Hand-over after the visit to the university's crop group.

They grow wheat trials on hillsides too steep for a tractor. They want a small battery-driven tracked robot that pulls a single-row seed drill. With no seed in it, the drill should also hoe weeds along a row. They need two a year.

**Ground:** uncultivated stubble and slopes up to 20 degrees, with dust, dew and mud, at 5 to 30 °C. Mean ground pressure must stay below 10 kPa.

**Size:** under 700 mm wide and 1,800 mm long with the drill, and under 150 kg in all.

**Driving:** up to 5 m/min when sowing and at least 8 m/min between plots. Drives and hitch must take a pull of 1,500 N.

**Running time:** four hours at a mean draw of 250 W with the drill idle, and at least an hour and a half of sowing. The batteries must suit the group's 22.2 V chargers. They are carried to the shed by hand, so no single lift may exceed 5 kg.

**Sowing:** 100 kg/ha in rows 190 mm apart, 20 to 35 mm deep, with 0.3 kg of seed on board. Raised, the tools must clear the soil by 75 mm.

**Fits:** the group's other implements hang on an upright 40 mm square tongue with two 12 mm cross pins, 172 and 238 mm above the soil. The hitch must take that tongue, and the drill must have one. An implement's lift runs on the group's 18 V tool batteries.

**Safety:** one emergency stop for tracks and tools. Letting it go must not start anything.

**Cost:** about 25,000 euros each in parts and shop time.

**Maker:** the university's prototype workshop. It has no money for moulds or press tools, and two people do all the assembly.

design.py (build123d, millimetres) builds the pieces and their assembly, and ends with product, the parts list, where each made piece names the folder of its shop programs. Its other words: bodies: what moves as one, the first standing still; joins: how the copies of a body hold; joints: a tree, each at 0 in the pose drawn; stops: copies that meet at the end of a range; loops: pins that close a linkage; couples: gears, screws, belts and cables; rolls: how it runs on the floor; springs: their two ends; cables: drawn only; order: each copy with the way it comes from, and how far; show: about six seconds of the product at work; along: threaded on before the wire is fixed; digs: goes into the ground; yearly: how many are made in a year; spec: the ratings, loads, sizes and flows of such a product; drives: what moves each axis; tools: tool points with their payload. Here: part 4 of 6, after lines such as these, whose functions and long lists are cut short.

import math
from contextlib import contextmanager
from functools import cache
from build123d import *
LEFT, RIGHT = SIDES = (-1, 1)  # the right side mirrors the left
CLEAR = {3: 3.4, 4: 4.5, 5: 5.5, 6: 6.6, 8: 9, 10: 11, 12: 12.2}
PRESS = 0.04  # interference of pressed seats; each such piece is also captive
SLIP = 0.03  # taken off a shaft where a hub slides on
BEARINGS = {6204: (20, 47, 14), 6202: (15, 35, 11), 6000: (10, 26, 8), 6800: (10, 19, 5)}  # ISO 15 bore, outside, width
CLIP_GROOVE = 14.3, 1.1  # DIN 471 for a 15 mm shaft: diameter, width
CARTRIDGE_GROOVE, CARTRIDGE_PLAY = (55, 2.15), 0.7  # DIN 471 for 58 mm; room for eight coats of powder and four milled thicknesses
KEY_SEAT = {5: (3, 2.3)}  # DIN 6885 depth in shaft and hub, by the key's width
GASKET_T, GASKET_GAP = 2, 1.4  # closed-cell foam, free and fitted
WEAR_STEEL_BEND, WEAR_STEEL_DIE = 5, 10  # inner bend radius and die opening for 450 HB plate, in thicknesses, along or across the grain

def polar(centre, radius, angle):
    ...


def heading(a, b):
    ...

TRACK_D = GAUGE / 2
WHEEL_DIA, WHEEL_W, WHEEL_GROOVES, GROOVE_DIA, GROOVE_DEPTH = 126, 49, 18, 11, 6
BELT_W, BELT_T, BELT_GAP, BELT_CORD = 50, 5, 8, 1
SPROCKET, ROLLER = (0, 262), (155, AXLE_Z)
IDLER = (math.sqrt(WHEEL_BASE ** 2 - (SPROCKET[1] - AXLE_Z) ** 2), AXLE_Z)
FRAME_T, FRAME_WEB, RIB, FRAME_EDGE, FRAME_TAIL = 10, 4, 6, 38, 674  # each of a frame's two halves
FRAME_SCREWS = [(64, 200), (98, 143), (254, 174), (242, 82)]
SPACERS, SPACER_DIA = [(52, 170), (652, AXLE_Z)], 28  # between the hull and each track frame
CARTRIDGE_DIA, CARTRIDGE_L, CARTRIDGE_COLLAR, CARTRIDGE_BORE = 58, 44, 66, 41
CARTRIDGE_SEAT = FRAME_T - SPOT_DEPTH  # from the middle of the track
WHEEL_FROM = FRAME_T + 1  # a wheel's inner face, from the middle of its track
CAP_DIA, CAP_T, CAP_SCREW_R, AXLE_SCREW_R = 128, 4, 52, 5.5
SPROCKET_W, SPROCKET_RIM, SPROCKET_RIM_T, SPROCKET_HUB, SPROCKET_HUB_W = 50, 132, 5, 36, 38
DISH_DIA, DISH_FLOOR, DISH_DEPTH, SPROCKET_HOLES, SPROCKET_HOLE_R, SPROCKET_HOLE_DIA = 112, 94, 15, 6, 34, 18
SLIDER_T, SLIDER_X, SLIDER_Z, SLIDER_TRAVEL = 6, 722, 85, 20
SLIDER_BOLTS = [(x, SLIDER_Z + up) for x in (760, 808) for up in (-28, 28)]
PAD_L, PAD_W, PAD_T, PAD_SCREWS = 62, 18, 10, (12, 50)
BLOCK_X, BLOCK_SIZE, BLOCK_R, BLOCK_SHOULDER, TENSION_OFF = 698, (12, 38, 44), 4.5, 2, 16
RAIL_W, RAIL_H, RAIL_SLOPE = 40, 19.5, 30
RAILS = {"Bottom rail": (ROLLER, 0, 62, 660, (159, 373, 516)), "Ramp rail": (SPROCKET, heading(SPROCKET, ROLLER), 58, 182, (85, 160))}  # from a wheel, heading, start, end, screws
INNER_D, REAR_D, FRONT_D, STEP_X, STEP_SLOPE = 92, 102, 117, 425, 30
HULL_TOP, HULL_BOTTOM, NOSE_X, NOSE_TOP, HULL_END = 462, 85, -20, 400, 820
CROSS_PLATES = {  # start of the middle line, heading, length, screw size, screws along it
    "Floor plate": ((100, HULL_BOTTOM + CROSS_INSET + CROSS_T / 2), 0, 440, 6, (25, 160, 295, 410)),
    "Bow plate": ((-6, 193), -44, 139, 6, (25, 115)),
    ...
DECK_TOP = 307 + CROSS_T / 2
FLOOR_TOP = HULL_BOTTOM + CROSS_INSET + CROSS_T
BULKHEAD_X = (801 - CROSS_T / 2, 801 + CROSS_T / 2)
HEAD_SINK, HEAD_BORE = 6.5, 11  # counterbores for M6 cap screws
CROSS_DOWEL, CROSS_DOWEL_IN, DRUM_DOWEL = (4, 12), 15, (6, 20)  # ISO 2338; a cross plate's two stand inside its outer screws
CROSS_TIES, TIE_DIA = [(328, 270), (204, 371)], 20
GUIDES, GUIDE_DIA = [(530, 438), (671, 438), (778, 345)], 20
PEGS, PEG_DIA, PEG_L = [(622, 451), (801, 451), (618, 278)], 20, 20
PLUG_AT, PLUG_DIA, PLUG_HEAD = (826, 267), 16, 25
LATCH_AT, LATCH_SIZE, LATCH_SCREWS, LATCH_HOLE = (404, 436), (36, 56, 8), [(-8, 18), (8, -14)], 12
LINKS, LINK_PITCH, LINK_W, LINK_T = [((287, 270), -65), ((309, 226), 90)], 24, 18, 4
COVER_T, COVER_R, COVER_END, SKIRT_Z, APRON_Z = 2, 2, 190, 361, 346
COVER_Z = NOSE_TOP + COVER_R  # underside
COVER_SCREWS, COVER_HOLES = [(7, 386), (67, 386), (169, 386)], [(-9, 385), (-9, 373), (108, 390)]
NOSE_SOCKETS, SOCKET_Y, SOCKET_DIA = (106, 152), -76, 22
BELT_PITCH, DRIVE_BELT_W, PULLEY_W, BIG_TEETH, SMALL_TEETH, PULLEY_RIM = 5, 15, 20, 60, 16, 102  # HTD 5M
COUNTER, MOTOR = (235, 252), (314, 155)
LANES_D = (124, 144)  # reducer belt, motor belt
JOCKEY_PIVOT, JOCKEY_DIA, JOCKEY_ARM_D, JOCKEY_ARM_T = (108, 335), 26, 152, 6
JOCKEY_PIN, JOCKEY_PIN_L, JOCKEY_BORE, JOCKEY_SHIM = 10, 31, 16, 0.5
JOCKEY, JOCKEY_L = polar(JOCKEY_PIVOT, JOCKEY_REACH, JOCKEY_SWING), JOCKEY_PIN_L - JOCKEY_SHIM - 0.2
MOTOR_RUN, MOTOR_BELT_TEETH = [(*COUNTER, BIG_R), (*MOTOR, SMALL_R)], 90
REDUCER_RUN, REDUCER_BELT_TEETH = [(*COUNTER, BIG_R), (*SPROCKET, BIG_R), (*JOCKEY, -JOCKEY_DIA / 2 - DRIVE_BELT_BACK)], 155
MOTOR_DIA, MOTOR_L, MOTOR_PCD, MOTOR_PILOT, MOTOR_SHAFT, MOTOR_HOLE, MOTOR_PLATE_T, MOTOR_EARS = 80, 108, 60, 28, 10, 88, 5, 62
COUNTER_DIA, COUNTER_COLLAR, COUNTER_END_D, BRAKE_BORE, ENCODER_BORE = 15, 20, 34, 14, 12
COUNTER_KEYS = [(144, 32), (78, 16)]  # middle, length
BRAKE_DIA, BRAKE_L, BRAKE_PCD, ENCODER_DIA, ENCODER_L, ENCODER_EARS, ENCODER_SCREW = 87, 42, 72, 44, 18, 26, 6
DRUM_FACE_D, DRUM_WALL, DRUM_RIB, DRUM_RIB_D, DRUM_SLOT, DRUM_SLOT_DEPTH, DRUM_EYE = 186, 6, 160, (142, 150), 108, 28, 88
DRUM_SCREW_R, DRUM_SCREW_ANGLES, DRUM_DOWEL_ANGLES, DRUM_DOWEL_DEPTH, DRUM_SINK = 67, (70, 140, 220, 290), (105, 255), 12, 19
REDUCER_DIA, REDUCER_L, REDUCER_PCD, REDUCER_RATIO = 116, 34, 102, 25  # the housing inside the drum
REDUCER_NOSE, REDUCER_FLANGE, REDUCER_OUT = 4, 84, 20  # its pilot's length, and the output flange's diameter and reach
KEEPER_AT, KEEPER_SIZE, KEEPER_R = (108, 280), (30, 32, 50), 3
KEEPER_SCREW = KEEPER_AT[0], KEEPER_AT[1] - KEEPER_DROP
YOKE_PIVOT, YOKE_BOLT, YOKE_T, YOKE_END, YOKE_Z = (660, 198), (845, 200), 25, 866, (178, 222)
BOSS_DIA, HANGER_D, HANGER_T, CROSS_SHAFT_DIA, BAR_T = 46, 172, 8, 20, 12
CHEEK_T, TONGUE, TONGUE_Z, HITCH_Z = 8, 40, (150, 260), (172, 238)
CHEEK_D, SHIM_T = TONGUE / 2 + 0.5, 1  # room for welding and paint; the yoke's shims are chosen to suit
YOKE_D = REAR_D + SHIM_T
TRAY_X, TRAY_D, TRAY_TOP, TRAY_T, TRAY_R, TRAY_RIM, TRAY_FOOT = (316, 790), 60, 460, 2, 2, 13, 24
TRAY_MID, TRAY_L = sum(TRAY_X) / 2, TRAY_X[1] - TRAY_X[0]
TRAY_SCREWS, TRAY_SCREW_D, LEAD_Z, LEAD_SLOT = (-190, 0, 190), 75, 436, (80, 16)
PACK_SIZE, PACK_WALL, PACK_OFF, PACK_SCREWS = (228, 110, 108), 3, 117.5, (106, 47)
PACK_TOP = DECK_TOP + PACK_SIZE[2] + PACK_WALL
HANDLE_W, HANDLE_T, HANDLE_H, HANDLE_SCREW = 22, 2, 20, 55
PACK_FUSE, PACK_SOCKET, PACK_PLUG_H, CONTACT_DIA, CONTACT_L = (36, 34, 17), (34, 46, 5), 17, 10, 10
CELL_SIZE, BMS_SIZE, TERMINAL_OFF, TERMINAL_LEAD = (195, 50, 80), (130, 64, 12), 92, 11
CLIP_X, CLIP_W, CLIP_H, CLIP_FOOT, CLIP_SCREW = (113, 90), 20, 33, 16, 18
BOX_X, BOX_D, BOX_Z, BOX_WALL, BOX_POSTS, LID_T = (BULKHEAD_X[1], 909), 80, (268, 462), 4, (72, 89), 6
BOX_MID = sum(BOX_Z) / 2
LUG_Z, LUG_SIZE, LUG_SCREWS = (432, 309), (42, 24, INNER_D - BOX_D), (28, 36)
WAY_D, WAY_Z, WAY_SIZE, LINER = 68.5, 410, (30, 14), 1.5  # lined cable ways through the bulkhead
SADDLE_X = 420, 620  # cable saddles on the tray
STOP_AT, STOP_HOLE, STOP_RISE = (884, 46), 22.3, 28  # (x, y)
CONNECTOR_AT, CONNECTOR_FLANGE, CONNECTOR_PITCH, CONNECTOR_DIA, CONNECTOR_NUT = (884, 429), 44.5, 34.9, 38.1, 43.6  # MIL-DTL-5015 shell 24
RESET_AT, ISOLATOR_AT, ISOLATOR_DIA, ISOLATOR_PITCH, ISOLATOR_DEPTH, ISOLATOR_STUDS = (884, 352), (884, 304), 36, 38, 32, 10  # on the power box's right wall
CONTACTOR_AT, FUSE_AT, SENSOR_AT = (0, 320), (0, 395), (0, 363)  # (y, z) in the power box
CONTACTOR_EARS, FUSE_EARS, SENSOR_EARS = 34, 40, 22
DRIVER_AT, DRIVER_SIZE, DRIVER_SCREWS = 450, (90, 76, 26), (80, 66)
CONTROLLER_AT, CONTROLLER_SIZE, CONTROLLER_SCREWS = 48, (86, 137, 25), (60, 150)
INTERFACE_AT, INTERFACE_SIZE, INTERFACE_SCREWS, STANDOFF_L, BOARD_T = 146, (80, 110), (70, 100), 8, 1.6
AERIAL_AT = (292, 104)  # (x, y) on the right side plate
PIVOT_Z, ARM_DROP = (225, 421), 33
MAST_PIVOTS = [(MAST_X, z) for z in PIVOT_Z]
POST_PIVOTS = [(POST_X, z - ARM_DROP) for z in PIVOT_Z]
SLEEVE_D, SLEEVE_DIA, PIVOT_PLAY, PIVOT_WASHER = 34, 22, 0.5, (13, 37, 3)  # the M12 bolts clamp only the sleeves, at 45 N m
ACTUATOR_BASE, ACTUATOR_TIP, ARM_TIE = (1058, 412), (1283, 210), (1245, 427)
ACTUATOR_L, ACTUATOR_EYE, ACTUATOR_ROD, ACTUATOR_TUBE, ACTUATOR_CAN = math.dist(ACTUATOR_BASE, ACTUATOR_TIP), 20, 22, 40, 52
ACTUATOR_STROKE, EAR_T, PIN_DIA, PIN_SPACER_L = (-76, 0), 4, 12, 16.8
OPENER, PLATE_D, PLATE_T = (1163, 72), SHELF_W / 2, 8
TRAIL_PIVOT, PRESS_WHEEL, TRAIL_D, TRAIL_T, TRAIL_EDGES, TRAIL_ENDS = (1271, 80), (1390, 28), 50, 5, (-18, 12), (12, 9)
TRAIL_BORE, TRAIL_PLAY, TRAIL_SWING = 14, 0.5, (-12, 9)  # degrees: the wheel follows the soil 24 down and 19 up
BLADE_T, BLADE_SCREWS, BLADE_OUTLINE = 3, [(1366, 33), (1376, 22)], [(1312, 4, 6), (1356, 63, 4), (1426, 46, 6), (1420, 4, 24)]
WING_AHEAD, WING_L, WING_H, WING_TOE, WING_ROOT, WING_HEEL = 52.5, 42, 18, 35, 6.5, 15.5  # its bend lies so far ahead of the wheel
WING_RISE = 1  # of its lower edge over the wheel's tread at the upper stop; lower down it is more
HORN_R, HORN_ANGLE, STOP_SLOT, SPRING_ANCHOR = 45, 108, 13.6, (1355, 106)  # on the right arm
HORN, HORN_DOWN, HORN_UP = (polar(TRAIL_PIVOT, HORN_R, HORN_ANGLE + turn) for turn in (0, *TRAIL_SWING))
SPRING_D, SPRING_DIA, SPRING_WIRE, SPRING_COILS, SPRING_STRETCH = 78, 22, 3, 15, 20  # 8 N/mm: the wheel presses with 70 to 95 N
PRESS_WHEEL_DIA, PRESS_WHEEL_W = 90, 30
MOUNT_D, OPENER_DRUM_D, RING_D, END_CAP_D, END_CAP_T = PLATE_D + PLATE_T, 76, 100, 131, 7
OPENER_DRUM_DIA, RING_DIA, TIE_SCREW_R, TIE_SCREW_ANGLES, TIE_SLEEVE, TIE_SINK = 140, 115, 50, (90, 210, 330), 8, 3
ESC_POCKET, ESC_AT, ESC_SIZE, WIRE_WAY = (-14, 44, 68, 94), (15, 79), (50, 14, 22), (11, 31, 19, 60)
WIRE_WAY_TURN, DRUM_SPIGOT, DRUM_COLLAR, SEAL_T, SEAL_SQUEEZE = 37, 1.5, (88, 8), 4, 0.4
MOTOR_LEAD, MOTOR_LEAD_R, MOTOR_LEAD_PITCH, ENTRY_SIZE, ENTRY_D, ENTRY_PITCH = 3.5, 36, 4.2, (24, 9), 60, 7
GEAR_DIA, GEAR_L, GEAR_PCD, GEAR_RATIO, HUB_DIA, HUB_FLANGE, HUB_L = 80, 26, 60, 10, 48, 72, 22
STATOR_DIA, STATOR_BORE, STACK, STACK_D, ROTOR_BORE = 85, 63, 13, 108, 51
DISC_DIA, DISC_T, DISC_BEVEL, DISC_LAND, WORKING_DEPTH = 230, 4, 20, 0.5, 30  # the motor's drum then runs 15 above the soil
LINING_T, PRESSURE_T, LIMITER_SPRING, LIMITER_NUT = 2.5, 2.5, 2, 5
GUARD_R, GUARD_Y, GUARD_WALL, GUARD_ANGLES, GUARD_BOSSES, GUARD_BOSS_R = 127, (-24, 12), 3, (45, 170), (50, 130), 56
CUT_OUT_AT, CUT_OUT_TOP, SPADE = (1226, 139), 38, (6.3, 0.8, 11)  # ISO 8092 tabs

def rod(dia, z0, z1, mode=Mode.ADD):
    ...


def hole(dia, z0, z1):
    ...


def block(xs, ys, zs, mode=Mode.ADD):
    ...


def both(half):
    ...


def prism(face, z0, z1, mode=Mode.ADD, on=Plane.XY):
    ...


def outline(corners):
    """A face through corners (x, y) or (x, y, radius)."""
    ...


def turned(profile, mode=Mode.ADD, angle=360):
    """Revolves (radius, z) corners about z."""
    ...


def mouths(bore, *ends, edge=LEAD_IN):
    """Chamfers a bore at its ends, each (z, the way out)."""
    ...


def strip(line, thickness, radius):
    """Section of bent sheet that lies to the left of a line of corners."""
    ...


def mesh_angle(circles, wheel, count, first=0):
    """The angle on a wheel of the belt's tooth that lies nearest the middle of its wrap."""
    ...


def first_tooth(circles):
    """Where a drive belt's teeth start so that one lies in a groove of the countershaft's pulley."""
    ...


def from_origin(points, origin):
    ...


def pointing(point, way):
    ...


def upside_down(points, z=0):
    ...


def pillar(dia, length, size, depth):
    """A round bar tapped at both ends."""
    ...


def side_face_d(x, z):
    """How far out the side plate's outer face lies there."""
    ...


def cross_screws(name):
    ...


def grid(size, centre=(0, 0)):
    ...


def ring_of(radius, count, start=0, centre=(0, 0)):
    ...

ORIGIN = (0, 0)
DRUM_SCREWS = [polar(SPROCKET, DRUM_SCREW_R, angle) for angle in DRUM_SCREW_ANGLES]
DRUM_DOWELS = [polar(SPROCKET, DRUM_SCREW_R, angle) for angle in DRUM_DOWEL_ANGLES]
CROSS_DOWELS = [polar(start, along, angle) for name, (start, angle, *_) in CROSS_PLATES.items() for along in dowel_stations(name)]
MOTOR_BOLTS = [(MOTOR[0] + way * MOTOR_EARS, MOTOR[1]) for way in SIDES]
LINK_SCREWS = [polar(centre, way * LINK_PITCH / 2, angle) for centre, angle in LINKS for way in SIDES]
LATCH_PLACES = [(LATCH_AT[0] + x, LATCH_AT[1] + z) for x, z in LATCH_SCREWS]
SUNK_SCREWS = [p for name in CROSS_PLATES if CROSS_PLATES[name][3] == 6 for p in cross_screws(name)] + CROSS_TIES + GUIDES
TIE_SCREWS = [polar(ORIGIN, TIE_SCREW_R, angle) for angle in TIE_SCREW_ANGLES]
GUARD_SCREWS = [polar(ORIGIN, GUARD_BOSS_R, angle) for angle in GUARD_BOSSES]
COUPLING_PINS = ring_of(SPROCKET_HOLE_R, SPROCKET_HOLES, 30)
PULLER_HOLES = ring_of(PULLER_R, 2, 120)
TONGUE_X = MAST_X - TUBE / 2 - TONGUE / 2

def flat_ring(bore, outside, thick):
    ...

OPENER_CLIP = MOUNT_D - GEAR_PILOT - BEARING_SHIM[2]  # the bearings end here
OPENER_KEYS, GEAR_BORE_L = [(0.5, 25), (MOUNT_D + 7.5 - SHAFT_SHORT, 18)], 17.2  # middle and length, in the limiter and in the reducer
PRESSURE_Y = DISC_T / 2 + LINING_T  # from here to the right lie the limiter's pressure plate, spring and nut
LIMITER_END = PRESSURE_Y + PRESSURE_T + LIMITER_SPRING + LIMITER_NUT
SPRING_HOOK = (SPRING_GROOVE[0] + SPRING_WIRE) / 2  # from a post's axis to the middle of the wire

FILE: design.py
@cache
def make_closing_blade():
    """Its wing is toed in and skims the ground: it sweeps the loose spoil over the seed. It never hangs below the wheel, which so takes the whole spring."""
    places = lambda *points: from_origin(points, PRESS_WHEEL)
    wing = Rot(Z=-TRAIL_SWING[1]) * Pos(-WING_AHEAD, WING_RISE - PRESS_WHEEL_DIA / 2)
    notch, root, heel = (tuple((wing * Pos(*p)).position)[:2] for p in ((-WING_ROOT, WING_H + BLADE_T), (-WING_ROOT, 0), (-WING_HEEL, 0)))
    with BuildPart() as blade:
        prism(outline([*places(*BLADE_OUTLINE), notch, root, (*heel, 4)]), 0, BLADE_T)
        prism(strip([(-WING_ROOT - 1, 0), ORIGIN, polar(ORIGIN, WING_L, -WING_TOE)], BLADE_T, WEAR_STEEL_BEND * BLADE_T), -WING_H, 0, on=Plane(wing * Plane.XZ.location))
        for dia, points in ((CLEAR[6], [ORIGIN]), (CLEAR[4], places(*BLADE_SCREWS))):
            with Locations(*points):
                hole(dia, 0, BLADE_T)
    return blade.part


@cache
def make_far_closing_blade():
    with BuildPart() as blade:
        add(mirror(make_closing_blade(), Plane.XY, mode=Mode.PRIVATE))
    return blade.part


@cache
def make_press_wheel_axle():
    return pillar(PIN_DIA - 0.1, 2 * (TRAIL_D - BLADE_T), 6, 14)


@cache
def make_press_wheel():
    hub, rim, half = TRAIL_D - BLADE_T - PIN_SPACER_L - 0.2, PRESS_WHEEL_DIA / 2, PRESS_WHEEL_W / 2
    side = [(PIN_DIA / 2 + 0.05, hub), (11, hub), (12, 4), (rim - 14, 4), (rim - 14, half), (rim, half, 11)]
    with BuildPart() as wheel:
        turned(side + [(r, -z, *rest) for r, z, *rest in side[::-1]])
    return wheel.part


# Standard parts

CAP_HEADS = {3: (5.5, 2.5), 4: (7, 3), 5: (8.5, 4), 6: (10, 5), 8: (13, 6), 10: (16, 8)}  # ISO 4762 head, key
BUTTON_HEADS = {3: (5.7, 2), 4: (7.6, 2.5), 5: (9.5, 3), 6: (10.5, 4), 8: (14, 5), 10: (17.5, 6)}  # ISO 7380
HEXAGONS = {4: (7, 2.8), 6: (10, 4), 8: (13, 5.3), 12: (18, 7.5)}  # ISO 4017 across flats, head height
NUT_HEIGHTS = {4: (3.2, 5), 6: (5.2, 7), 8: (6.8, 9.2), 12: (10.8, 14.4)}  # ISO 10511 hexagon, overall


def hexagon(flats, z0, z1, mode=Mode.ADD):
    prism(outline(ring_of(flats / math.sqrt(3), 6)), z0, z1, mode)


def shank(size, length):
    return [(0, -length), (0.4 * size, -length), (size / 2, 0.1 * size - length)]


@cache
def make_cap_screw(size, length):
    head, key = CAP_HEADS[size]
    with BuildPart() as screw:
        turned(shank(size, length) + [(size / 2, 0), (head / 2, 0), (head / 2, 0.9 * size), (head / 2 - 0.1 * size, size), (0, size)])
        hexagon(key, 0.45 * size, size, Mode.SUBTRACT)
    return screw.part


@cache
def make_button_screw(size, length):
    head, key = BUTTON_HEADS[size]
    with BuildPart() as screw:
        turned(shank(size, length) + [(size / 2, 0), (head / 2, 0), (head / 2, 0.1 * size), (0.36 * head, 0.55 * size, 0.4 * size), (0, 0.55 * size)])
        hexagon(key, 0.2 * size, size, Mode.SUBTRACT)
    return screw.part


@cache
def make_countersunk_screw(size, length):
    with BuildPart() as screw:
        turned(shank(size, length) + [(size / 2, -0.62 * size), (1.12 * size, 0), (0, 0)])
        hexagon(BUTTON_HEADS[size][1], -0.44 * size, 0, Mode.SUBTRACT)
    return screw.part


@cache
def make_hexagon_bolt(size, length):
    with BuildPart() as bolt:
        turned(shank(size, length) + [(size / 2, 0), (0, 0)])
        hexagon(HEXAGONS[size][0], 0, HEXAGONS[size][1])
    return bolt.part


@cache
def make_tapping_screw(size, length):
    with BuildPart() as screw:
        turned([(0, -length), (0.1 * size, -length), (size / 2, 0.8 * size - length), (size / 2, 0), (0.95 * size, 0), (0.95 * size, 0.83 * size, 0.35 * size), (0, 0.83 * size)])
        with PolarLocations(0, 2, 0, 180):
            block(both(0.5 * size), both(0.1 * size), (0.4 * size, size), Mode.SUBTRACT)
    return screw.part


@cache
def make_set_screw(size, length):
    with BuildPart() as screw:
        turned(shank(size, length) + [(size / 2, 0), (0, 0)])
        hexagon(size / 2, -size / 2, 0, Mode.SUBTRACT)
    return screw.part


@cache
def make_lock_nut(size):
    with BuildPart() as nut:
        hexagon(HEXAGONS[size][0], 0, NUT_HEIGHTS[size][0])
        rod(0.9 * HEXAGONS[size][0], 0, NUT_HEIGHTS[size][1])
        hole(size, 0, 2 * size)
    return nut.part


WASHERS = {4: (4.3, 12, 1), 5: (5.3, 15, 1.2), 6: (6.4, 18, 1.6), 8: (8.4, 24, 2), 12: PIVOT_WASHER}  # ISO 7093
THICK_WASHERS = {8: (8.4, 21, 4), 10: (10.5, 25, 4)}  # DIN 7349; they span the seats of dowels, spigots and bushes


@cache
def make_washer(size):
    return flat_ring(*WASHERS[size])


@cache
def make_thick_washer(size):
    return flat_ring(*THICK_WASHERS[size])


def circlip(groove, width, lug, thick):
    with BuildPart() as clip:
        rod(groove + 2 * width, 0, thick)
        block((groove / 2 - 1, groove / 2 + lug), both(lug), (0, thick))
        hole(groove, 0, thick)
        block((0, groove), both(0.7), (0, thick), Mode.SUBTRACT)
    return clip.part


@cache
def make_circlip():
    return circlip(CLIP_GROOVE[0], 2.2, 3.6, 1)


@cache
def make_cartridge_clip():
    return circlip(CARTRIDGE_GROOVE[0], 5.6, 7.3, 2)


@cache
def make_key(width, length):
    """Its underside lies on z = 0."""
    with BuildPart() as key:
        with BuildSketch():
            SlotOverall(length, width)
        extrude(amount=width)
    return key.part


@cache
def make_inner_ring(number):
    bore, outside, width = BEARINGS[number]
    with BuildPart() as ring:
        rod(bore + 0.32 * (outside - bore), 0, width)
        hole(bore, 0, width)
        mouths(bore, (0, -1), (width, 1), edge=0.3)
    return ring.part


@cache
def make_outer_ring(number):
    bore, outside, width = BEARINGS[number]
    seal, race = (bore + 0.32 * (outside - bore)) / 2 + 0.1, (outside - 0.28 * (outside - bore)) / 2
    with BuildPart() as ring:
        turned([(seal, 0.3), (race, 0.3), (race, 0), (outside / 2, 0, 0.6), (outside / 2, width, 0.6), (race, width), (race, width - 0.3), (seal, width - 0.3)])
    return ring.part


# Assembly: each put() places copies, gives them their body and adds a step to the order
# Screws in tapped metal go in with medium thread locker, which is not listed as a join

PLACES, BODIES, JOINS, STEPS, STANDARD = {}, {"hull": []}, [], [[]], {}
UP, DOWN, AHEAD, ASTERN = (0, 0, 1), (0, 0, -1), (-1, 0, 0), (1, 0, 0)
HAND = {LEFT: "left", RIGHT: "right"}


def swung(pivot, angle):
    return Location((pivot[0], 0, pivot[1]), (0, -angle, 0)) * Pos(-pivot[0], 0, -pivot[1])


def posed(body, at, y=0):
    return (POSES.get(body, Pos()) * Pos(at[0], y, at[1])).position


def arm_turn(rise):
    """How far the arms turn to raise the post from its lowest place."""
    length = math.dist(MAST_PIVOTS[0], POST_PIVOTS[0])
    return math.degrees(math.asin(ARM_DROP / length) - math.asin((ARM_DROP - rise) / length))


def rod_line(rise):
    return (swung(MAST_PIVOTS[0], arm_turn(rise)) * Pos(ACTUATOR_TIP[0], 0, ACTUATOR_TIP[1])).position - Vector(ACTUATOR_BASE[0], 0, ACTUATOR_BASE[1])


DEEPEST = DISC_DIA / 2 - OPENER[1]
ARM_TURN, ROD = arm_turn(DEEPEST), rod_line(DEEPEST)
POSES = {f"{name} arms": swung(pivot, ARM_TURN) for name, pivot in zip(("lower", "upper"), MAST_PIVOTS)}
POSES |= dict.fromkeys(("post", "opener", "opener rotor", "seed plate"), Pos(posed("lower arms", POST_PIVOTS[0]) - posed("hull", POST_PIVOTS[0])))
POSES |= dict.fromkeys(("closer", "press wheel"), POSES["post"] * swung(TRAIL_PIVOT, TRAIL_SWING[0]))
ROD_IN, ACTUATOR_TURN = ACTUATOR_L - ROD.length, heading(ORIGIN, (ROD.X, ROD.Z)) - heading(ACTUATOR_BASE, ACTUATOR_TIP)
POSES["actuator"] = swung(ACTUATOR_BASE, ACTUATOR_TURN)
POSES["actuator rod"] = Pos(ROD.normalized() * -ROD_IN) * POSES["actuator"]


def out(side):
    return 0, side, 0


def outward(side, at, d, turn=0):
    """At (x, z), d from the middle plane, its z pointing away from it and its x turned up by turn."""
    x, z = polar(ORIGIN, 1, turn)
    return Location(Plane((at[0], side * d, at[1]), x_dir=(x, 0, z), z_dir=out(side)))


def inward(side, at, d, turn=0):
    return outward(-side, at, -d, turn)


def flat(side, at, d, thickness, turn=0):
    """For a plate drawn as seen from the left, whose inner face lies at d."""
    return outward(LEFT, at, d if side == LEFT else -d - thickness, turn)


def facing(point, way, x_dir=UP):
    return Location(Plane(point, x_dir=x_dir, z_dir=way))


def on(place, points, z=0):
    return [place * Pos(*p, z) for p in points]


def under(place, points, z=0):
    return [place * p for p in upside_down(points, z)]


def axis_of(place):
    return tuple(round(v, 6) + 0 for v in place.z_axis.direction)


def put(names, *places, body="hull", way=None, travel=70, join=None, **how):
    """Several names are the parts of one unit, with a body each. The way in is along the place's z unless given."""
    names = (names,) if isinstance(names, str) else names
    bodies, copies, steps = (body,) * len(names) if isinstance(body, str) else body, [], {}
    for k, place in enumerate(places):
        for name, carrier in zip(names, bodies):
            PLACES.setdefault(name, []).append(POSES.get(carrier, Pos()) * place)
            copies.append(f"{name}-{len(PLACES[name])}")
            BODIES.setdefault(carrier, []).append(copies[-1])
            steps.setdefault((way or axis_of(PLACES[name][-1]), k * (len(names) > 1)), []).append(copies[-1])
    STEPS[-1] += [{"put": some, **(how or {"from": list(come), "travel": travel})} for (come, _), some in steps.items()]
    JOINS.extend([copy, *join] for copy in copies if join)
    return copies[0] if len(copies) == 1 else copies


@contextmanager
def bench(name, way, travel):
    """What is put inside is built aside, and then goes on as one."""
    STEPS.append([])
    yield
    steps = STEPS.pop()
    STEPS[0].append({"group": name, "steps": steps})
    STEPS[-1].append({"put": ["@" + name], "from": list(way), "travel": travel})


NORMS = {"Cap screw": "ISO4762 M", "Button screw": "ISO7380 M", "Countersunk screw": "ISO10642 M", "Hexagon bolt": "ISO4017 M", "Set screw": "ISO4026 M", "Tapping screw": "TAPPING "}


def screws(kind, size, length, places, body="hull", beyond=4):
    name = f"{kind} {'M' * (kind != 'Tapping screw')}{size}x{length}"
    STANDARD[name] = {"bought": f"{NORMS[kind]}{size}x{length}", **({"finish": "zinc steel"} if kind == "Button screw" else {})}
    return put(name, *places, body=body, travel=length + beyond)


def nuts(size, places, body="hull"):
    STANDARD[f"Lock nut M{size}"] = {"bought": f"ISO10511 M{size}"}
    return put(f"Lock nut M{size}", *places, body=body, travel=20)


def washers(size, places, body="hull"):
    """Gives the places on top of them."""
    STANDARD[f"Washer M{size}"] = {"bought": f"large washer ISO 7093 M{size}", "material": "steel", "finish": "zinc steel"}
    put(f"Washer M{size}", *places, body=body, travel=20)
    return [place * Pos(Z=WASHERS[size][2]) for place in places]


def thick_washers(size, places, body="hull"):
    STANDARD[f"Thick washer M{size}"] = {"bought": f"heavy washer DIN 7349 M{size}", "material": "steel", "finish": "zinc steel"}
    put(f"Thick washer M{size}", *places, body=body, travel=20)
    return [place * Pos(Z=THICK_WASHERS[size][2]) for place in places]


def dowels(size, places, seat):
    """Pressed half their length into the seat."""
    name = "Dowel {}x{}".format(*size)
    STANDARD[name] = {"bought": "ISO2338 {}x{}".format(*size)}
    put(name, *[place * Pos(Z=-size[1] / 2) for place in places], travel=size[1], join=(seat, "press"))


def key(shaft, dia, width, middle, length, body):
    STANDARD[f"Key {width}x{length}"] = {"bought": f"parallel key DIN 6885 A {width} x {width} x {length}", "material": "steel C45", "finish": "steel"}
    return put(f"Key {width}x{length}", shaft * facing((dia / 2 - KEY_SEAT[width][0], 0, middle), ASTERN), body=body, travel=8)


def bearing(number, place, inside, outside="hull", seat=None, shaft=None):
    """inside and outside are the bodies of its rings."""
    names = f"Bearing {number} inner ring", f"Bearing {number} outer ring"
    STANDARD.update({name: {"bought": f"BEARING {number}"} for name in names})
    inner, outer = put(names, place, body=(inside, outside))
    JOINS.extend([ring, mate, "press"] for ring, mate in ((inner, shaft), (outer, seat)) if mate)
    return inner


def press_in(shaft, rings):
    JOINS.extend([ring, shaft, "press"] for ring in rings)


def sunk(side, points):
    for thick in (True, False):
        places = [outward(side, p, side_face_d(*p) - HEAD_SINK) for p in points if (p[0] < STEP_X) == thick]
        screws("Cap screw", 6, 30 if thick else 16, places)


def cross(name):
    (x, z), angle, *_ = CROSS_PLATES[name]
    return Location((x, 0, z), (0, -angle, 0))

def build_side(side):
    """A side plate with its countershaft, brake and encoder."""
    shaft_body = f"{HAND[side]} countershaft"
    wall = put(f"{HAND[side].title()} side plate", flat(side, ORIGIN, INNER_D, 0))
    dowels(CROSS_DOWEL, [inward(side, p, INNER_D) for p in CROSS_DOWELS], wall)
    dowels(DRUM_DOWEL, [outward(side, p, FRONT_D) for p in DRUM_DOWELS], wall)
    rings = [bearing(6202, inward(side, COUNTER, INNER_D + k * BEARINGS[6202][2]), shaft_body, seat=wall) for k in (2, 1)]
    shaft = outward(side, COUNTER, 0)
    press_in(put("Countershaft", shaft, body=shaft_body, travel=100), rings)
    put("Circlip", inward(side, COUNTER, INNER_D), body=shaft_body, in_place="opened")
    for dia, seat in zip((COUNTER_DIA, BRAKE_BORE), COUNTER_KEYS):
        key(shaft, dia, 5, *seat, shaft_body)
    brake = inward(side, COUNTER, INNER_D)
    put(("Brake", "Brake disc"), brake, body=("hull", shaft_body))
    screws("Cap screw", 4, 50, on(brake, ring_of(BRAKE_PCD / 2, 3), BRAKE_L))
    encoder = brake * Pos(Z=BRAKE_L)
    put(("Encoder", "Encoder disc"), encoder, body=("hull", shaft_body))
    screws("Cap screw", 3, 8, on(encoder, ring_of(ENCODER_EARS, 2, 90), 3))
    screws("Set screw", 3, 4, [encoder * facing((-(ENCODER_BORE - SLIP) / 2 - 4, 0, ENCODER_SCREW), AHEAD)], shaft_body, ENCODER_DIA / 2)
    put("Front spacer", outward(side, SPACERS[0], FRONT_D))
    screws("Cap screw", 10, 40, [inward(side, SPACERS[0], INNER_D)])
    put("Tray guide", *[inward(side, p, INNER_D) for p in GUIDES])
    sunk(side, GUIDES)
    put("Blanking plug", outward(side, PLUG_AT, REAR_D), join=(wall, "press"))
    put("Latch block", flat(side, LATCH_AT, FRONT_D, LATCH_SIZE[2]), way=out(side))
    screws("Button screw", 5, 16, [outward(side, p, FRONT_D + LATCH_SIZE[2]) for p in LATCH_PLACES])
    put("Link plate", *[outward(side, at, FRONT_D, angle) for at, angle in LINKS])
    screws("Countersunk screw", 4, 12, [outward(side, p, FRONT_D + LINK_T) for p in LINK_SCREWS])


def build_hull():
    put("Floor plate", cross("Floor plate"))
    driver = Pos(DRIVER_AT, 0, FLOOR_TOP)
    put("Motor driver", driver)
    screws("Cap screw", 4, 12, on(driver, grid(DRIVER_SCREWS), 4))
    with bench("left side", out(LEFT), 120):
        build_side(LEFT)
    sunk(LEFT, cross_screws("Floor plate"))
    for name in ("Bow plate", "Front wall", "Stern plate"):
        put(name, cross(name), way=out(RIGHT), travel=200)
        sunk(LEFT, cross_screws(name))
    put("Cross tie", *[inward(LEFT, p, INNER_D) for p in CROSS_TIES], travel=200)
    sunk(LEFT, CROSS_TIES)
    with bench("bulkhead", out(RIGHT), 200):
        put("Bulkhead", cross("Bulkhead"))
        put("Box lug", *[outward(side, (BOX_X[0], z), BOX_D) for z in LUG_Z for side in SIDES], way=ASTERN)
        screws("Cap screw", 5, 20, [facing((BULKHEAD_X[0], side * (BOX_D + LUG_SIZE[2] / 2), z), AHEAD) for z in LUG_Z for side in SIDES])
    sunk(LEFT, cross_screws("Bulkhead"))
    with bench("nose deck", out(RIGHT), 200):
        put("Nose deck", cross("Nose deck"))
        controller, board = Pos(CONTROLLER_AT, 0, DECK_TOP), Pos(INTERFACE_AT, 0, DECK_TOP)
        put("Controller", controller)
        screws("Cap screw", 4, 12, on(controller, grid(CONTROLLER_SCREWS), 4))
        put("Board spacer", *on(board, grid(INTERFACE_SCREWS)))
        put("Interface board", board * Pos(Z=STANDOFF_L))
        screws("Cap screw", 3, 16, on(board, grid(INTERFACE_SCREWS), STANDOFF_L + BOARD_T))
    sunk(LEFT, cross_screws("Nose deck"))
    with bench("tray", out(RIGHT), 200):
        put("Tray shelf", cross("Tray shelf"))
        for half, clip_x in zip(TRAY_HALVES, CLIP_X):
            wall = put("Tray half", half, travel=160)
            put("Clinch nut", half * facing((clip_x, -TRAY_D, PACK_TOP + CLIP_SCREW - DECK_TOP), out(LEFT)), travel=10, join=(wall, "press"))
            put("Cable saddle", *[half * outward(LEFT, (x - TRAY_MID, WAY_Z - DECK_TOP), TRAY_D) for x in SADDLE_X], travel=20, join=(wall, "glue"))
            screws("Button screw", 4, 10, on(half, [(x, -TRAY_SCREW_D) for x in TRAY_SCREWS], TRAY_T))
        put("Edge trim", facing((TRAY_X[1], 0, LEAD_Z), ASTERN), in_place="opened")
    with bench("right side", out(RIGHT), 120):
        build_side(RIGHT)
    sunk(RIGHT, [p for p in SUNK_SCREWS if p not in GUIDES])
    for side in SIDES:
        screws("Cap screw", 5, 20, [outward(side, p, REAR_D) for p in cross_screws("Tray shelf")])
        put("Peg", *[outward(side, p, REAR_D) for p in PEGS])
        screws("Cap screw", 5, 20, [outward(side, p, REAR_D + PEG_L - 8) for p in PEGS])


def build_drive(side):
    hand, sprocket_turn = HAND[side], TRACK_TURNS[0]
    with bench(f"{hand} motor", out(side), 130):
        motor = outward(side, MOTOR, FRONT_D)
        turning = outward(side, MOTOR, FRONT_D, mesh_angle(MOTOR_RUN, 1, MOTOR_BELT_TEETH, first_tooth(MOTOR_RUN)))
        put("Track motor", motor)
        put("Track motor armature", turning, body=f"{hand} motor")
        STEPS[-1][-2]["put"] += STEPS[-1].pop()["put"]
        put("Motor plate", flat(side, MOTOR, FRONT_D, MOTOR_PLATE_T), way=out(side))
        screws("Button screw", 5, 12, on(motor, ring_of(MOTOR_PCD / 2, 4, 45), MOTOR_PLATE_T))
        pulley = turning * Pos(Z=LANES_D[1] - FRONT_D)
        put("Motor pulley", pulley, body=f"{hand} motor")
        screws("Set screw", 4, 6, [pulley * facing((MOTOR_SHAFT / 2 + 5, 0, -5), ASTERN)], f"{hand} motor")
    screws("Button screw", 8, 16, [outward(side, p, FRONT_D + MOTOR_PLATE_T) for p in MOTOR_BOLTS])
    put("Inner pulley", outward(side, COUNTER, LANES_D[0]), body=f"{hand} countershaft")
    with bench(f"{hand} drum", out(side), 90):
        sun_turn = mesh_angle(REDUCER_RUN, 1, REDUCER_BELT_TEETH, first_tooth(REDUCER_RUN))
        seat, sun = DRUM_FACE_D - DRUM_WALL, f"{hand} reducer input"
        for name, turn, body in (("Reducer housing", 0, "hull"), ("Reducer carrier", sprocket_turn, f"{hand} sprocket"), ("Reducer sun", sun_turn, sun)):
            put(name, outward(side, SPROCKET, seat, turn), body=body)
        STEPS[-1][:] = [{"put": [copy for step in STEPS[-1] for copy in step["put"]]}]
        key(outward(side, SPROCKET, 0, sun_turn), COUNTER_DIA, 5, LANES_D[0] + PULLEY_W / 2, COUNTER_KEYS[1][1], sun)
        put("Large pulley", outward(side, SPROCKET, LANES_D[0], sun_turn), body=sun, way=out(-side))
        put("Circlip", inward(side, SPROCKET, LANES_D[0], sun_turn), body=sun, in_place="opened")
        put("Drum", outward(side, SPROCKET, FRONT_D), travel=100)
        screws("Countersunk screw", 5, 16, [outward(side, p, DRUM_FACE_D) for p in ring_of(REDUCER_PCD / 2, 6, 0, SPROCKET)])
        pins = on(outward(side, SPROCKET, seat, sprocket_turn), COUPLING_PINS, REDUCER_OUT)
        put("Coupling bush", *pins, body=f"{hand} sprocket", travel=20)
        put("Coupling pin", *pins, body=f"{hand} sprocket", travel=35)
    screws("Cap screw", 6, 60, [outward(side, p, DRUM_FACE_D - DRUM_SINK) for p in DRUM_SCREWS])
    inner, outer = (flat(side, COUNTER, lane + (PULLEY_W - DRIVE_BELT_W) / 2, DRIVE_BELT_W) for lane in LANES_D)
    put("Reducer belt", inner, in_place="wound")  # endless: it comes slack with the drum
    put("Large pulley", outward(side, COUNTER, LANES_D[1]), body=f"{hand} countershaft")
    screws("Button screw", 6, 12, washers(6, [outward(side, COUNTER, LANES_D[1] + PULLEY_W)], f"{hand} countershaft"), f"{hand} countershaft")
    put("Motor belt", outer, in_place="wound")  # endless: it goes on with its pulley, the motor slid in
    put("Belt keeper", outward(side, KEEPER_AT, FRONT_D, 90))
    screws("Cap screw", 6, 60, [outward(side, KEEPER_SCREW, FRONT_D + KEEPER_SIZE[2])])
    put("Jockey post", outward(side, JOCKEY_PIVOT, FRONT_D))
    with bench(f"{hand} jockey", out(side), 60):
        end, wide = JOCKEY_ARM_D - JOCKEY_SHIM, BEARINGS[6800][2]
        roller = put("Jockey roller", inward(side, JOCKEY, end), body=f"{hand} jockey")
        for place in (outward(side, JOCKEY, end - wide), inward(side, JOCKEY, end - JOCKEY_L + wide)):
            bearing(6800, place, "hull", f"{hand} jockey", roller)
        put("Jockey pin", outward(side, JOCKEY, JOCKEY_ARM_D), way=out(-side))
        put("Jockey shim", outward(side, JOCKEY, end), travel=20)
        put("Jockey arm", flat(side, JOCKEY_PIVOT, JOCKEY_ARM_D, JOCKEY_ARM_T), way=out(side))
        screws("Button screw", 5, 16, [outward(side, JOCKEY, JOCKEY_ARM_D + JOCKEY_ARM_T)])
    screws("Cap screw", 8, 55, [outward(side, JOCKEY_PIVOT, JOCKEY_ARM_D + JOCKEY_ARM_T)])


def build_yoke():
    with bench("yoke", ASTERN, 300):  # MIG welded in a jig
        bar = put("Yoke bar", Pos(YOKE_END + BAR_T / 2, 0, sum(YOKE_Z) / 2))
        for side in SIDES:
            arm = put(f"{HAND[side].title()} yoke arm", flat(side, YOKE_PIVOT, YOKE_D, YOKE_T), way=AHEAD, join=(bar, "weld"))
            put("Yoke boss", outward(side, YOKE_PIVOT, YOKE_D), way=AHEAD, join=(arm, "weld"))
            put("Hitch cheek", flat(side, (TONGUE_X, HITCH_Z[0]), CHEEK_D, CHEEK_T), way=ASTERN, join=(bar, "weld"))
    for name, at in (("Pivot shim", YOKE_PIVOT), ("Bolt shim", YOKE_BOLT)):
        put(name, *[outward(side, at, REAR_D) for side in SIDES], way=DOWN)
    put("Cross shaft", inward(LEFT, YOKE_PIVOT, HANGER_D - 0.5), way=out(LEFT), travel=370)
    for side in SIDES:
        screws("Cap screw", 10, 25, [inward(side, YOKE_BOLT, INNER_D)])
        with bench(f"{HAND[side]} hanger", out(side), 40):
            put("Hanger", flat(side, YOKE_PIVOT, HANGER_D, HANGER_T))
            put("Rear spacer", outward(side, SPACERS[1], HANGER_D + HANGER_T))
            screws("Cap screw", 10, 25, [inward(side, SPACERS[1], HANGER_D)])
        screws("Button screw", 10, 25, [outward(side, YOKE_PIVOT, HANGER_D + HANGER_T)])  # a low head, 10 clear of the inner belt


def build_track(side):
    hand, middle = HAND[side], flat(side, ORIGIN, TRACK_D, 0)
    faces = ((outward, 1), (inward, -1))  # the outer and the inner side of the frame
    halves = [put(name, middle, way=out(way)) for name, way in (("Left frame plate", LEFT), ("Right frame plate", RIGHT))]
    screws("Button screw", 6, 30, washers(6, [outward(side, p, TRACK_D + FRAME_T) for p in FRAME_SCREWS]))
    nuts(6, [inward(side, p, TRACK_D - FRAME_T) for p in FRAME_SCREWS])
    tension = put("Tension block", outward(side, (BLOCK_X, SLIDER_Z), TRACK_D))
    JOINS.extend([tension, half, "press"] for half in halves)
    sliders = [put("Slider", flat(side, IDLER, TRACK_D + way * (FRAME_WEB + SLIDER_T / 2) - SLIDER_T / 2, SLIDER_T), way=out(side * way)) for _, way in faces]
    screws("Hexagon bolt", 8, 30, [outward(side, p, TRACK_D + FRAME_T) for p in SLIDER_BOLTS])
    nuts(8, [inward(side, p, TRACK_D - FRAME_T) for p in SLIDER_BOLTS])
    for place, way in faces:
        nuts(6, [facing((BLOCK_X + (BLOCK_SIZE[0] + PRESS) / 2, side * (TRACK_D + way * TENSION_OFF), SLIDER_Z), ASTERN)])
        pad = place(side, (SLIDER_X, SLIDER_Z), TRACK_D + way * FRAME_T)
        put("Pusher pad", pad)
        screws("Button screw", 4, 14, on(pad, [(x, 0) for x in PAD_SCREWS], PAD_T))
        screws("Hexagon bolt", 6, 40, [facing((SLIDER_X - 40, side * (TRACK_D + way * TENSION_OFF), SLIDER_Z), AHEAD)])
    for name, (wheel, angle, _, _, stations) in RAILS.items():
        x, z = polar(wheel, FRAME_EDGE, angle - 90)
        place = Location((x, side * TRACK_D, z), (0, -angle, 0))
        put(name, place, way=axis_of(place * Rot(X=180)))
        screws("Countersunk screw", 4, 25, under(place, [(along, way * FRAME_T / 2) for along in stations for way in SIDES], -RAIL_H))
    for at, turn, role in zip((SPROCKET, IDLER, ROLLER), TRACK_TURNS, ("sprocket", "idler", "roller")):
        body, shaft, seat = f"{hand} {role}", outward(side, at, TRACK_D, turn), CARTRIDGE_L / 2 - BEARINGS[6204][2]
        cartridge = put("Bearing cartridge", outward(side, at, TRACK_D))
        JOINS.extend([cartridge, mate, "press"] for mate in (sliders if role == "idler" else halves))
        put("Cartridge clip", inward(side, at, TRACK_D - CARTRIDGE_SEAT - CARTRIDGE_PLAY), in_place="opened")
        ring = bearing(6204, inward(side, at, TRACK_D - seat), body, seat=cartridge)
        axle = put("Sprocket shaft" if role == "sprocket" else "Axle", shaft, body=body, travel=130)
        press_in(axle, [ring])
        bearing(6204, outward(side, at, TRACK_D + seat), body, seat=cartridge, shaft=axle)
        wheels = [place(side, at, TRACK_D + way * WHEEL_FROM, turn) for place, way in faces]
        if role == "sprocket":
            put("Sprocket", *wheels, body=body)
            screws("Cap screw", 8, 16, washers(8, [wheel * Pos(Z=SPROCKET_HUB_W) for wheel in wheels], body), body)
            screws("Button screw", 4, 5, on(wheels[0], PULLER_HOLES, SPROCKET_W - DISH_DEPTH), body)
            continue
        for wheel in wheels:
            put("Track wheel", wheel, body=body)
            put("Wheel cap", wheel * Pos(Z=WHEEL_W), body=body)
            screws("Button screw", 5, 12, on(wheel, ring_of(AXLE_SCREW_R, 2) + ring_of(CAP_SCREW_R, 3, 30), WHEEL_W + CAP_T), body)
    put("Inner track belt", flat(side, SPROCKET, TRACK_D - BELT_GAP / 2 - BELT_W, BELT_W), in_place="wound")
    put("Outer track belt", flat(side, SPROCKET, TRACK_D + BELT_GAP / 2, BELT_W), in_place="wound")


def build_supply():
    for k, half in enumerate(TRAY_HALVES):
        pack = half * Pos(PACK_OFF, 0)
        with bench(f"pack {k + 1}", UP, 160):
            case = put("Pack case", pack)
            cells = put("Traction battery", *on(pack, ring_of(CELL_SIZE[1] / 2 + 0.5, 2, 90), PACK_WALL), travel=120, join=(case, "glue"))  # on foam tape
            put("Protection board", pack * Pos(Z=PACK_WALL + CELL_SIZE[2]), join=(cells[0], "glue"))
            lid = pack * Pos(Z=PACK_SIZE[2])
            put("Pack gasket", lid * Pos(Z=-GASKET_GAP), join=(case, "glue"))
            put("Pack lid", lid)
            screws("Tapping screw", 4.2, 16, on(lid, grid([2 * off for off in PACK_SCREWS]), PACK_WALL))
            for name, way, seat, length in (("Pack fuse", -1, PACK_FUSE[2] - 3, 25), ("Pack socket", 1, PACK_SOCKET[2], 16)):
                foot = lid * Pos(way * TERMINAL_OFF, 0, PACK_WALL)
                put("Terminal gasket", foot)
                put(name, foot * Pos(Z=GASKET_GAP))
                screws("Tapping screw", 4.2, length, [foot * Pos(Z=GASKET_GAP + seat)])
            put("Pack handle", lid * Pos(Z=PACK_WALL))
            screws("Tapping screw", 4.2, 13, washers(4, on(lid, ring_of(HANDLE_SCREW, 2), PACK_WALL + HANDLE_T)))
        put("Pack plug", foot * Pos(Z=GASKET_GAP + PACK_SOCKET[2]), travel=25)
    for k, (half, x) in enumerate(zip(TRAY_HALVES, CLIP_X)):
        clip = half * Pos(x, TRAY_T - TRAY_D, PACK_TOP - DECK_TOP)
        with bench(f"clip {k + 1}", UP, 70):
            holder = put("Pack clip", clip * Pos(Z=GASKET_GAP))
            put("Clip pad", clip * Pos(Z=GASKET_GAP - GASKET_T), way=DOWN, travel=10, join=(holder, "glue"))
        put("Thumb screw", clip * facing((0, TRAY_T, CLIP_SCREW), out(RIGHT)), travel=12)
    box = facing((BOX_X[0], 0, BOX_MID), ASTERN)
    put("Power box", box, travel=60)
    screws("Tapping screw", 2.9, 19, [outward(side, (BOX_X[0] + x, z), INNER_D) for z in LUG_Z for side in SIDES for x in LUG_SCREWS])
    for name, (y, z), ears in (("Contactor", CONTACTOR_AT, CONTACTOR_EARS), ("Current sensor", SENSOR_AT, SENSOR_EARS), ("Main fuse", FUSE_AT, FUSE_EARS)):
        foot = facing((BOX_X[0] + BOX_WALL, y, z), ASTERN, out(RIGHT))
        put(name, foot, travel=110)
        screws("Cap screw", 4, 16, on(foot, ring_of(ears, 2), 4))
    stop = Pos(*STOP_AT, BOX_Z[1])
    put(("Stop button", "Stop button head"), stop, body=("hull", "stop button"))
    put("Panel nut", stop * Pos(Z=-BOX_WALL), way=DOWN, travel=45)
    put("Reset button", outward(RIGHT, RESET_AT, BOX_D), travel=40)
    put("Panel nut", outward(RIGHT, RESET_AT, BOX_D - BOX_WALL), way=out(LEFT), travel=30)
    put("Isolator", outward(RIGHT, ISOLATOR_AT, BOX_D), travel=50)
    screws("Tapping screw", 2.9, 9.5, [outward(RIGHT, p, BOX_D + 3) for p in grid([ISOLATOR_PITCH] * 2, ISOLATOR_AT)])
    put("Power box cover", box * Pos(Z=BOX_X[1] - BOX_X[0]), travel=40)
    screws("Tapping screw", 4.2, 16, on(box, grid((2 * BOX_POSTS[1], 2 * BOX_POSTS[0])), BOX_X[1] - BOX_X[0] + 3))
    connector(outward(LEFT, CONNECTOR_AT, BOX_D))
    with bench("nose cover", UP, 70):
        put("Nose cover", Pos(Z=COVER_Z))
        sockets = put("Nose socket", *[Pos(x, SOCKET_Y, COVER_Z + COVER_T) for x in NOSE_SOCKETS])
        put("Panel nut", *[Pos(x, SOCKET_Y, COVER_Z) for x in NOSE_SOCKETS], way=DOWN, travel=25)
        put("Socket cap", Pos(NOSE_SOCKETS[0], SOCKET_Y, COVER_Z + COVER_T + 6), join=(sockets[0], "press"))
    for side in SIDES:
        screws("Button screw", 4, 10, [outward(side, p, FRONT_D + COVER_T) for p in COVER_SCREWS])
    aerial = Pos(*AERIAL_AT, HULL_TOP)
    put("Aerial", aerial)
    screws("Button screw", 4, 12, [aerial * Pos(20, 0, 4)])


def connector(place):
    put("Connector socket", place)
    screws("Tapping screw", 2.9, 9.5, on(place, grid([CONNECTOR_PITCH] * 2), 3))
    put("Connector plug", place)


def build_opener():
    spindle = outward(LEFT, OPENER, 0)
    at = lambda d: spindle * Pos(Z=d)
    hub = put("Opener hub", inward(LEFT, OPENER, PLATE_D), body="post")
    rings = [bearing(6202, at(OPENER_CLIP - k * BEARINGS[6202][2]), "opener", "post", hub) for k in (2, 1)]
    shaft = put("Opener shaft", spindle, body="opener", way=out(RIGHT))
    press_in(shaft, rings)
    put("Circlip", at(OPENER_CLIP), body="opener", in_place="opened")
    for dia, seat in zip((COUNTER_DIA, BRAKE_BORE), OPENER_KEYS):
        key(spindle, dia, 5, *seat, "opener")
    wall = put("Opener plate", at(PLATE_D), body="post")
    put("Bearing shim", at(OPENER_CLIP), body="post", travel=30)
    put(("Opener gear housing", "Opener gear carrier", "Opener gear sun"), at(MOUNT_D), body=("post", "opener", "opener rotor"))
    screws("Cap screw", 5, 20, under(spindle, ring_of(GEAR_PCD / 2, 4, 45), PLATE_D - 6), "post")
    put("Disc guard", spindle, body="post", way=out(RIGHT))
    screws("Button screw", 5, 25, under(spindle, GUARD_SCREWS, -GUARD_Y[0] - GUARD_WALL), "post")
    put("Limiter hub", spindle, body="opener", way=out(RIGHT), travel=40)
    put("Circlip", outward(RIGHT, OPENER, LIMITER_END), body="opener", in_place="opened")
    put("Limiter lining", outward(RIGHT, OPENER, -PRESSURE_Y), body="opener", travel=30)
    put("Tilling disc", spindle, body="opener", way=out(RIGHT), travel=35)
    for name, y in (("lining", DISC_T / 2), ("plate", PRESSURE_Y), ("spring", PRESSURE_Y + PRESSURE_T), ("nut", LIMITER_END - LIMITER_NUT)):
        put(f"Limiter {name}", outward(RIGHT, OPENER, y), body="opener", travel=25)
    put("Opener driver", spindle * Pos(*ESC_AT, MOUNT_D), body="post", join=(wall, "glue"))  # with thermal adhesive
    with bench("opener mount", out(LEFT), 40):
        mount = put("Opener mount", at(MOUNT_D), body="post")
        put("Entry seal", facing((OPENER[0] + ESC_AT[0], -ENTRY_D, OPENER[1] + ESC_POCKET[3]), UP, ASTERN), body="post", travel=10, join=(mount, "press"))
        put("Heat probe", pointing(PROBE_FOOT, UP), body="post", travel=20, join=(mount, "glue"))  # with thermal adhesive
    with bench("opener drum", out(LEFT), 20):
        drum, wide = put("Opener drum", at(OPENER_DRUM_D), body="post"), BEARINGS[6000][2]
        ring = bearing(6000, at(RING_D - wide), "opener rotor", "post", drum)
        put("Motor seal", at(RING_D - SEAL_T), body="post", travel=10, join=(drum, "press"))
        with bench("rotor", out(LEFT), 45):  # a tube through the drum's empty seat backs the bearing's inner ring
            rotor = put("Rotor shaft", spindle, body="opener rotor")
            put("Opener rotor", at(STACK_D - 1), body="opener rotor", way=out(RIGHT), join=(rotor, "glue"))
        press_in(rotor, [ring])
        bearing(6000, inward(LEFT, OPENER, OPENER_DRUM_D + wide), "opener rotor", "post", drum, rotor)  # pressed by both rings, with the rotor's flange on the anvil
    with bench("stator", out(LEFT), 35):
        seat = put("Stator ring", at(RING_D), body="post")
        put("Opener stator", at(STACK_D), body="post", join=(seat, "glue"))
    put("Cap gasket", at(END_CAP_D), body="post")
    put("End cap", at(END_CAP_D), body="post")
    put("Cap sleeve", *on(spindle, TIE_SCREWS, END_CAP_D), body="post", travel=20)
    put("Cap washer", *on(spindle, TIE_SCREWS, END_CAP_D + END_CAP_T - TIE_SINK), body="post", travel=20)
    screws("Cap screw", 5, 95, on(spindle, TIE_SCREWS, END_CAP_D + END_CAP_T - TIE_SINK + 1), "post")
    put("Cut out relay", outward(LEFT, CUT_OUT_AT, MOUNT_D), body="post")
    screws("Button screw", 4, 10, [outward(LEFT, CUT_OUT_AT, MOUNT_D + 3)], "post")


def build_closer():
    """Trailing arms, blades and press wheel swing as one; the spring holds them on the soil."""
    inner, outer = TRAIL_D - BLADE_T, TRAIL_D + TRAIL_T
    put("Trail bush", *[outward(side, TRAIL_PIVOT, MOUNT_D) for side in SIDES], body="post", travel=20)
    for side, blade in zip(SIDES, ("Closing blade", "Far closing blade")):
        with bench(f"{HAND[side]} trailing arm", out(side), 40):
            put(f"{HAND[side].title()} trailing arm", flat(side, TRAIL_PIVOT, TRAIL_D, TRAIL_T), body="closer")
            put(blade, flat(side, PRESS_WHEEL, inner, 0), body="closer", way=out(-side))
            screws("Button screw", 4, 16, [outward(side, p, outer) for p in BLADE_SCREWS], "closer")
            nuts(4, [inward(side, p, inner) for p in BLADE_SCREWS], "closer")
            if side == RIGHT:
                put("Spring post", outward(side, HORN, outer), body="closer")
                screws("Cap screw", 8, 16, [inward(side, HORN, TRAIL_D)], "closer")
        if side == LEFT:
            put("Press wheel axle", inward(LEFT, PRESS_WHEEL, inner), body="closer")
            put("Pin spacer", inward(LEFT, PRESS_WHEEL, inner), body="closer", travel=100)
            put("Press wheel", inward(LEFT, PRESS_WHEEL, 0), body="press wheel", travel=90)
            put("Pin spacer", outward(RIGHT, PRESS_WHEEL, inner - PIN_SPACER_L), body="closer")
        screws("Button screw", 6, 20, [outward(side, PRESS_WHEEL, outer)], "closer")
    screws("Button screw", 8, 30, thick_washers(8, [outward(side, TRAIL_PIVOT, outer + TRAIL_PLAY) for side in SIDES], "post"), "post")
    nuts(8, [inward(side, TRAIL_PIVOT, PLATE_D) for side in SIDES], "post")
    x, z = polar(ORIGIN, 1, heading(HORN_DOWN, SPRING_ANCHOR))
    put("Closer spring", pointing((HORN_DOWN[0], SPRING_D, HORN_DOWN[1]), (x, 0, z)) * Pos(Z=-SPRING_HOOK), body="post", way=out(RIGHT), travel=30)
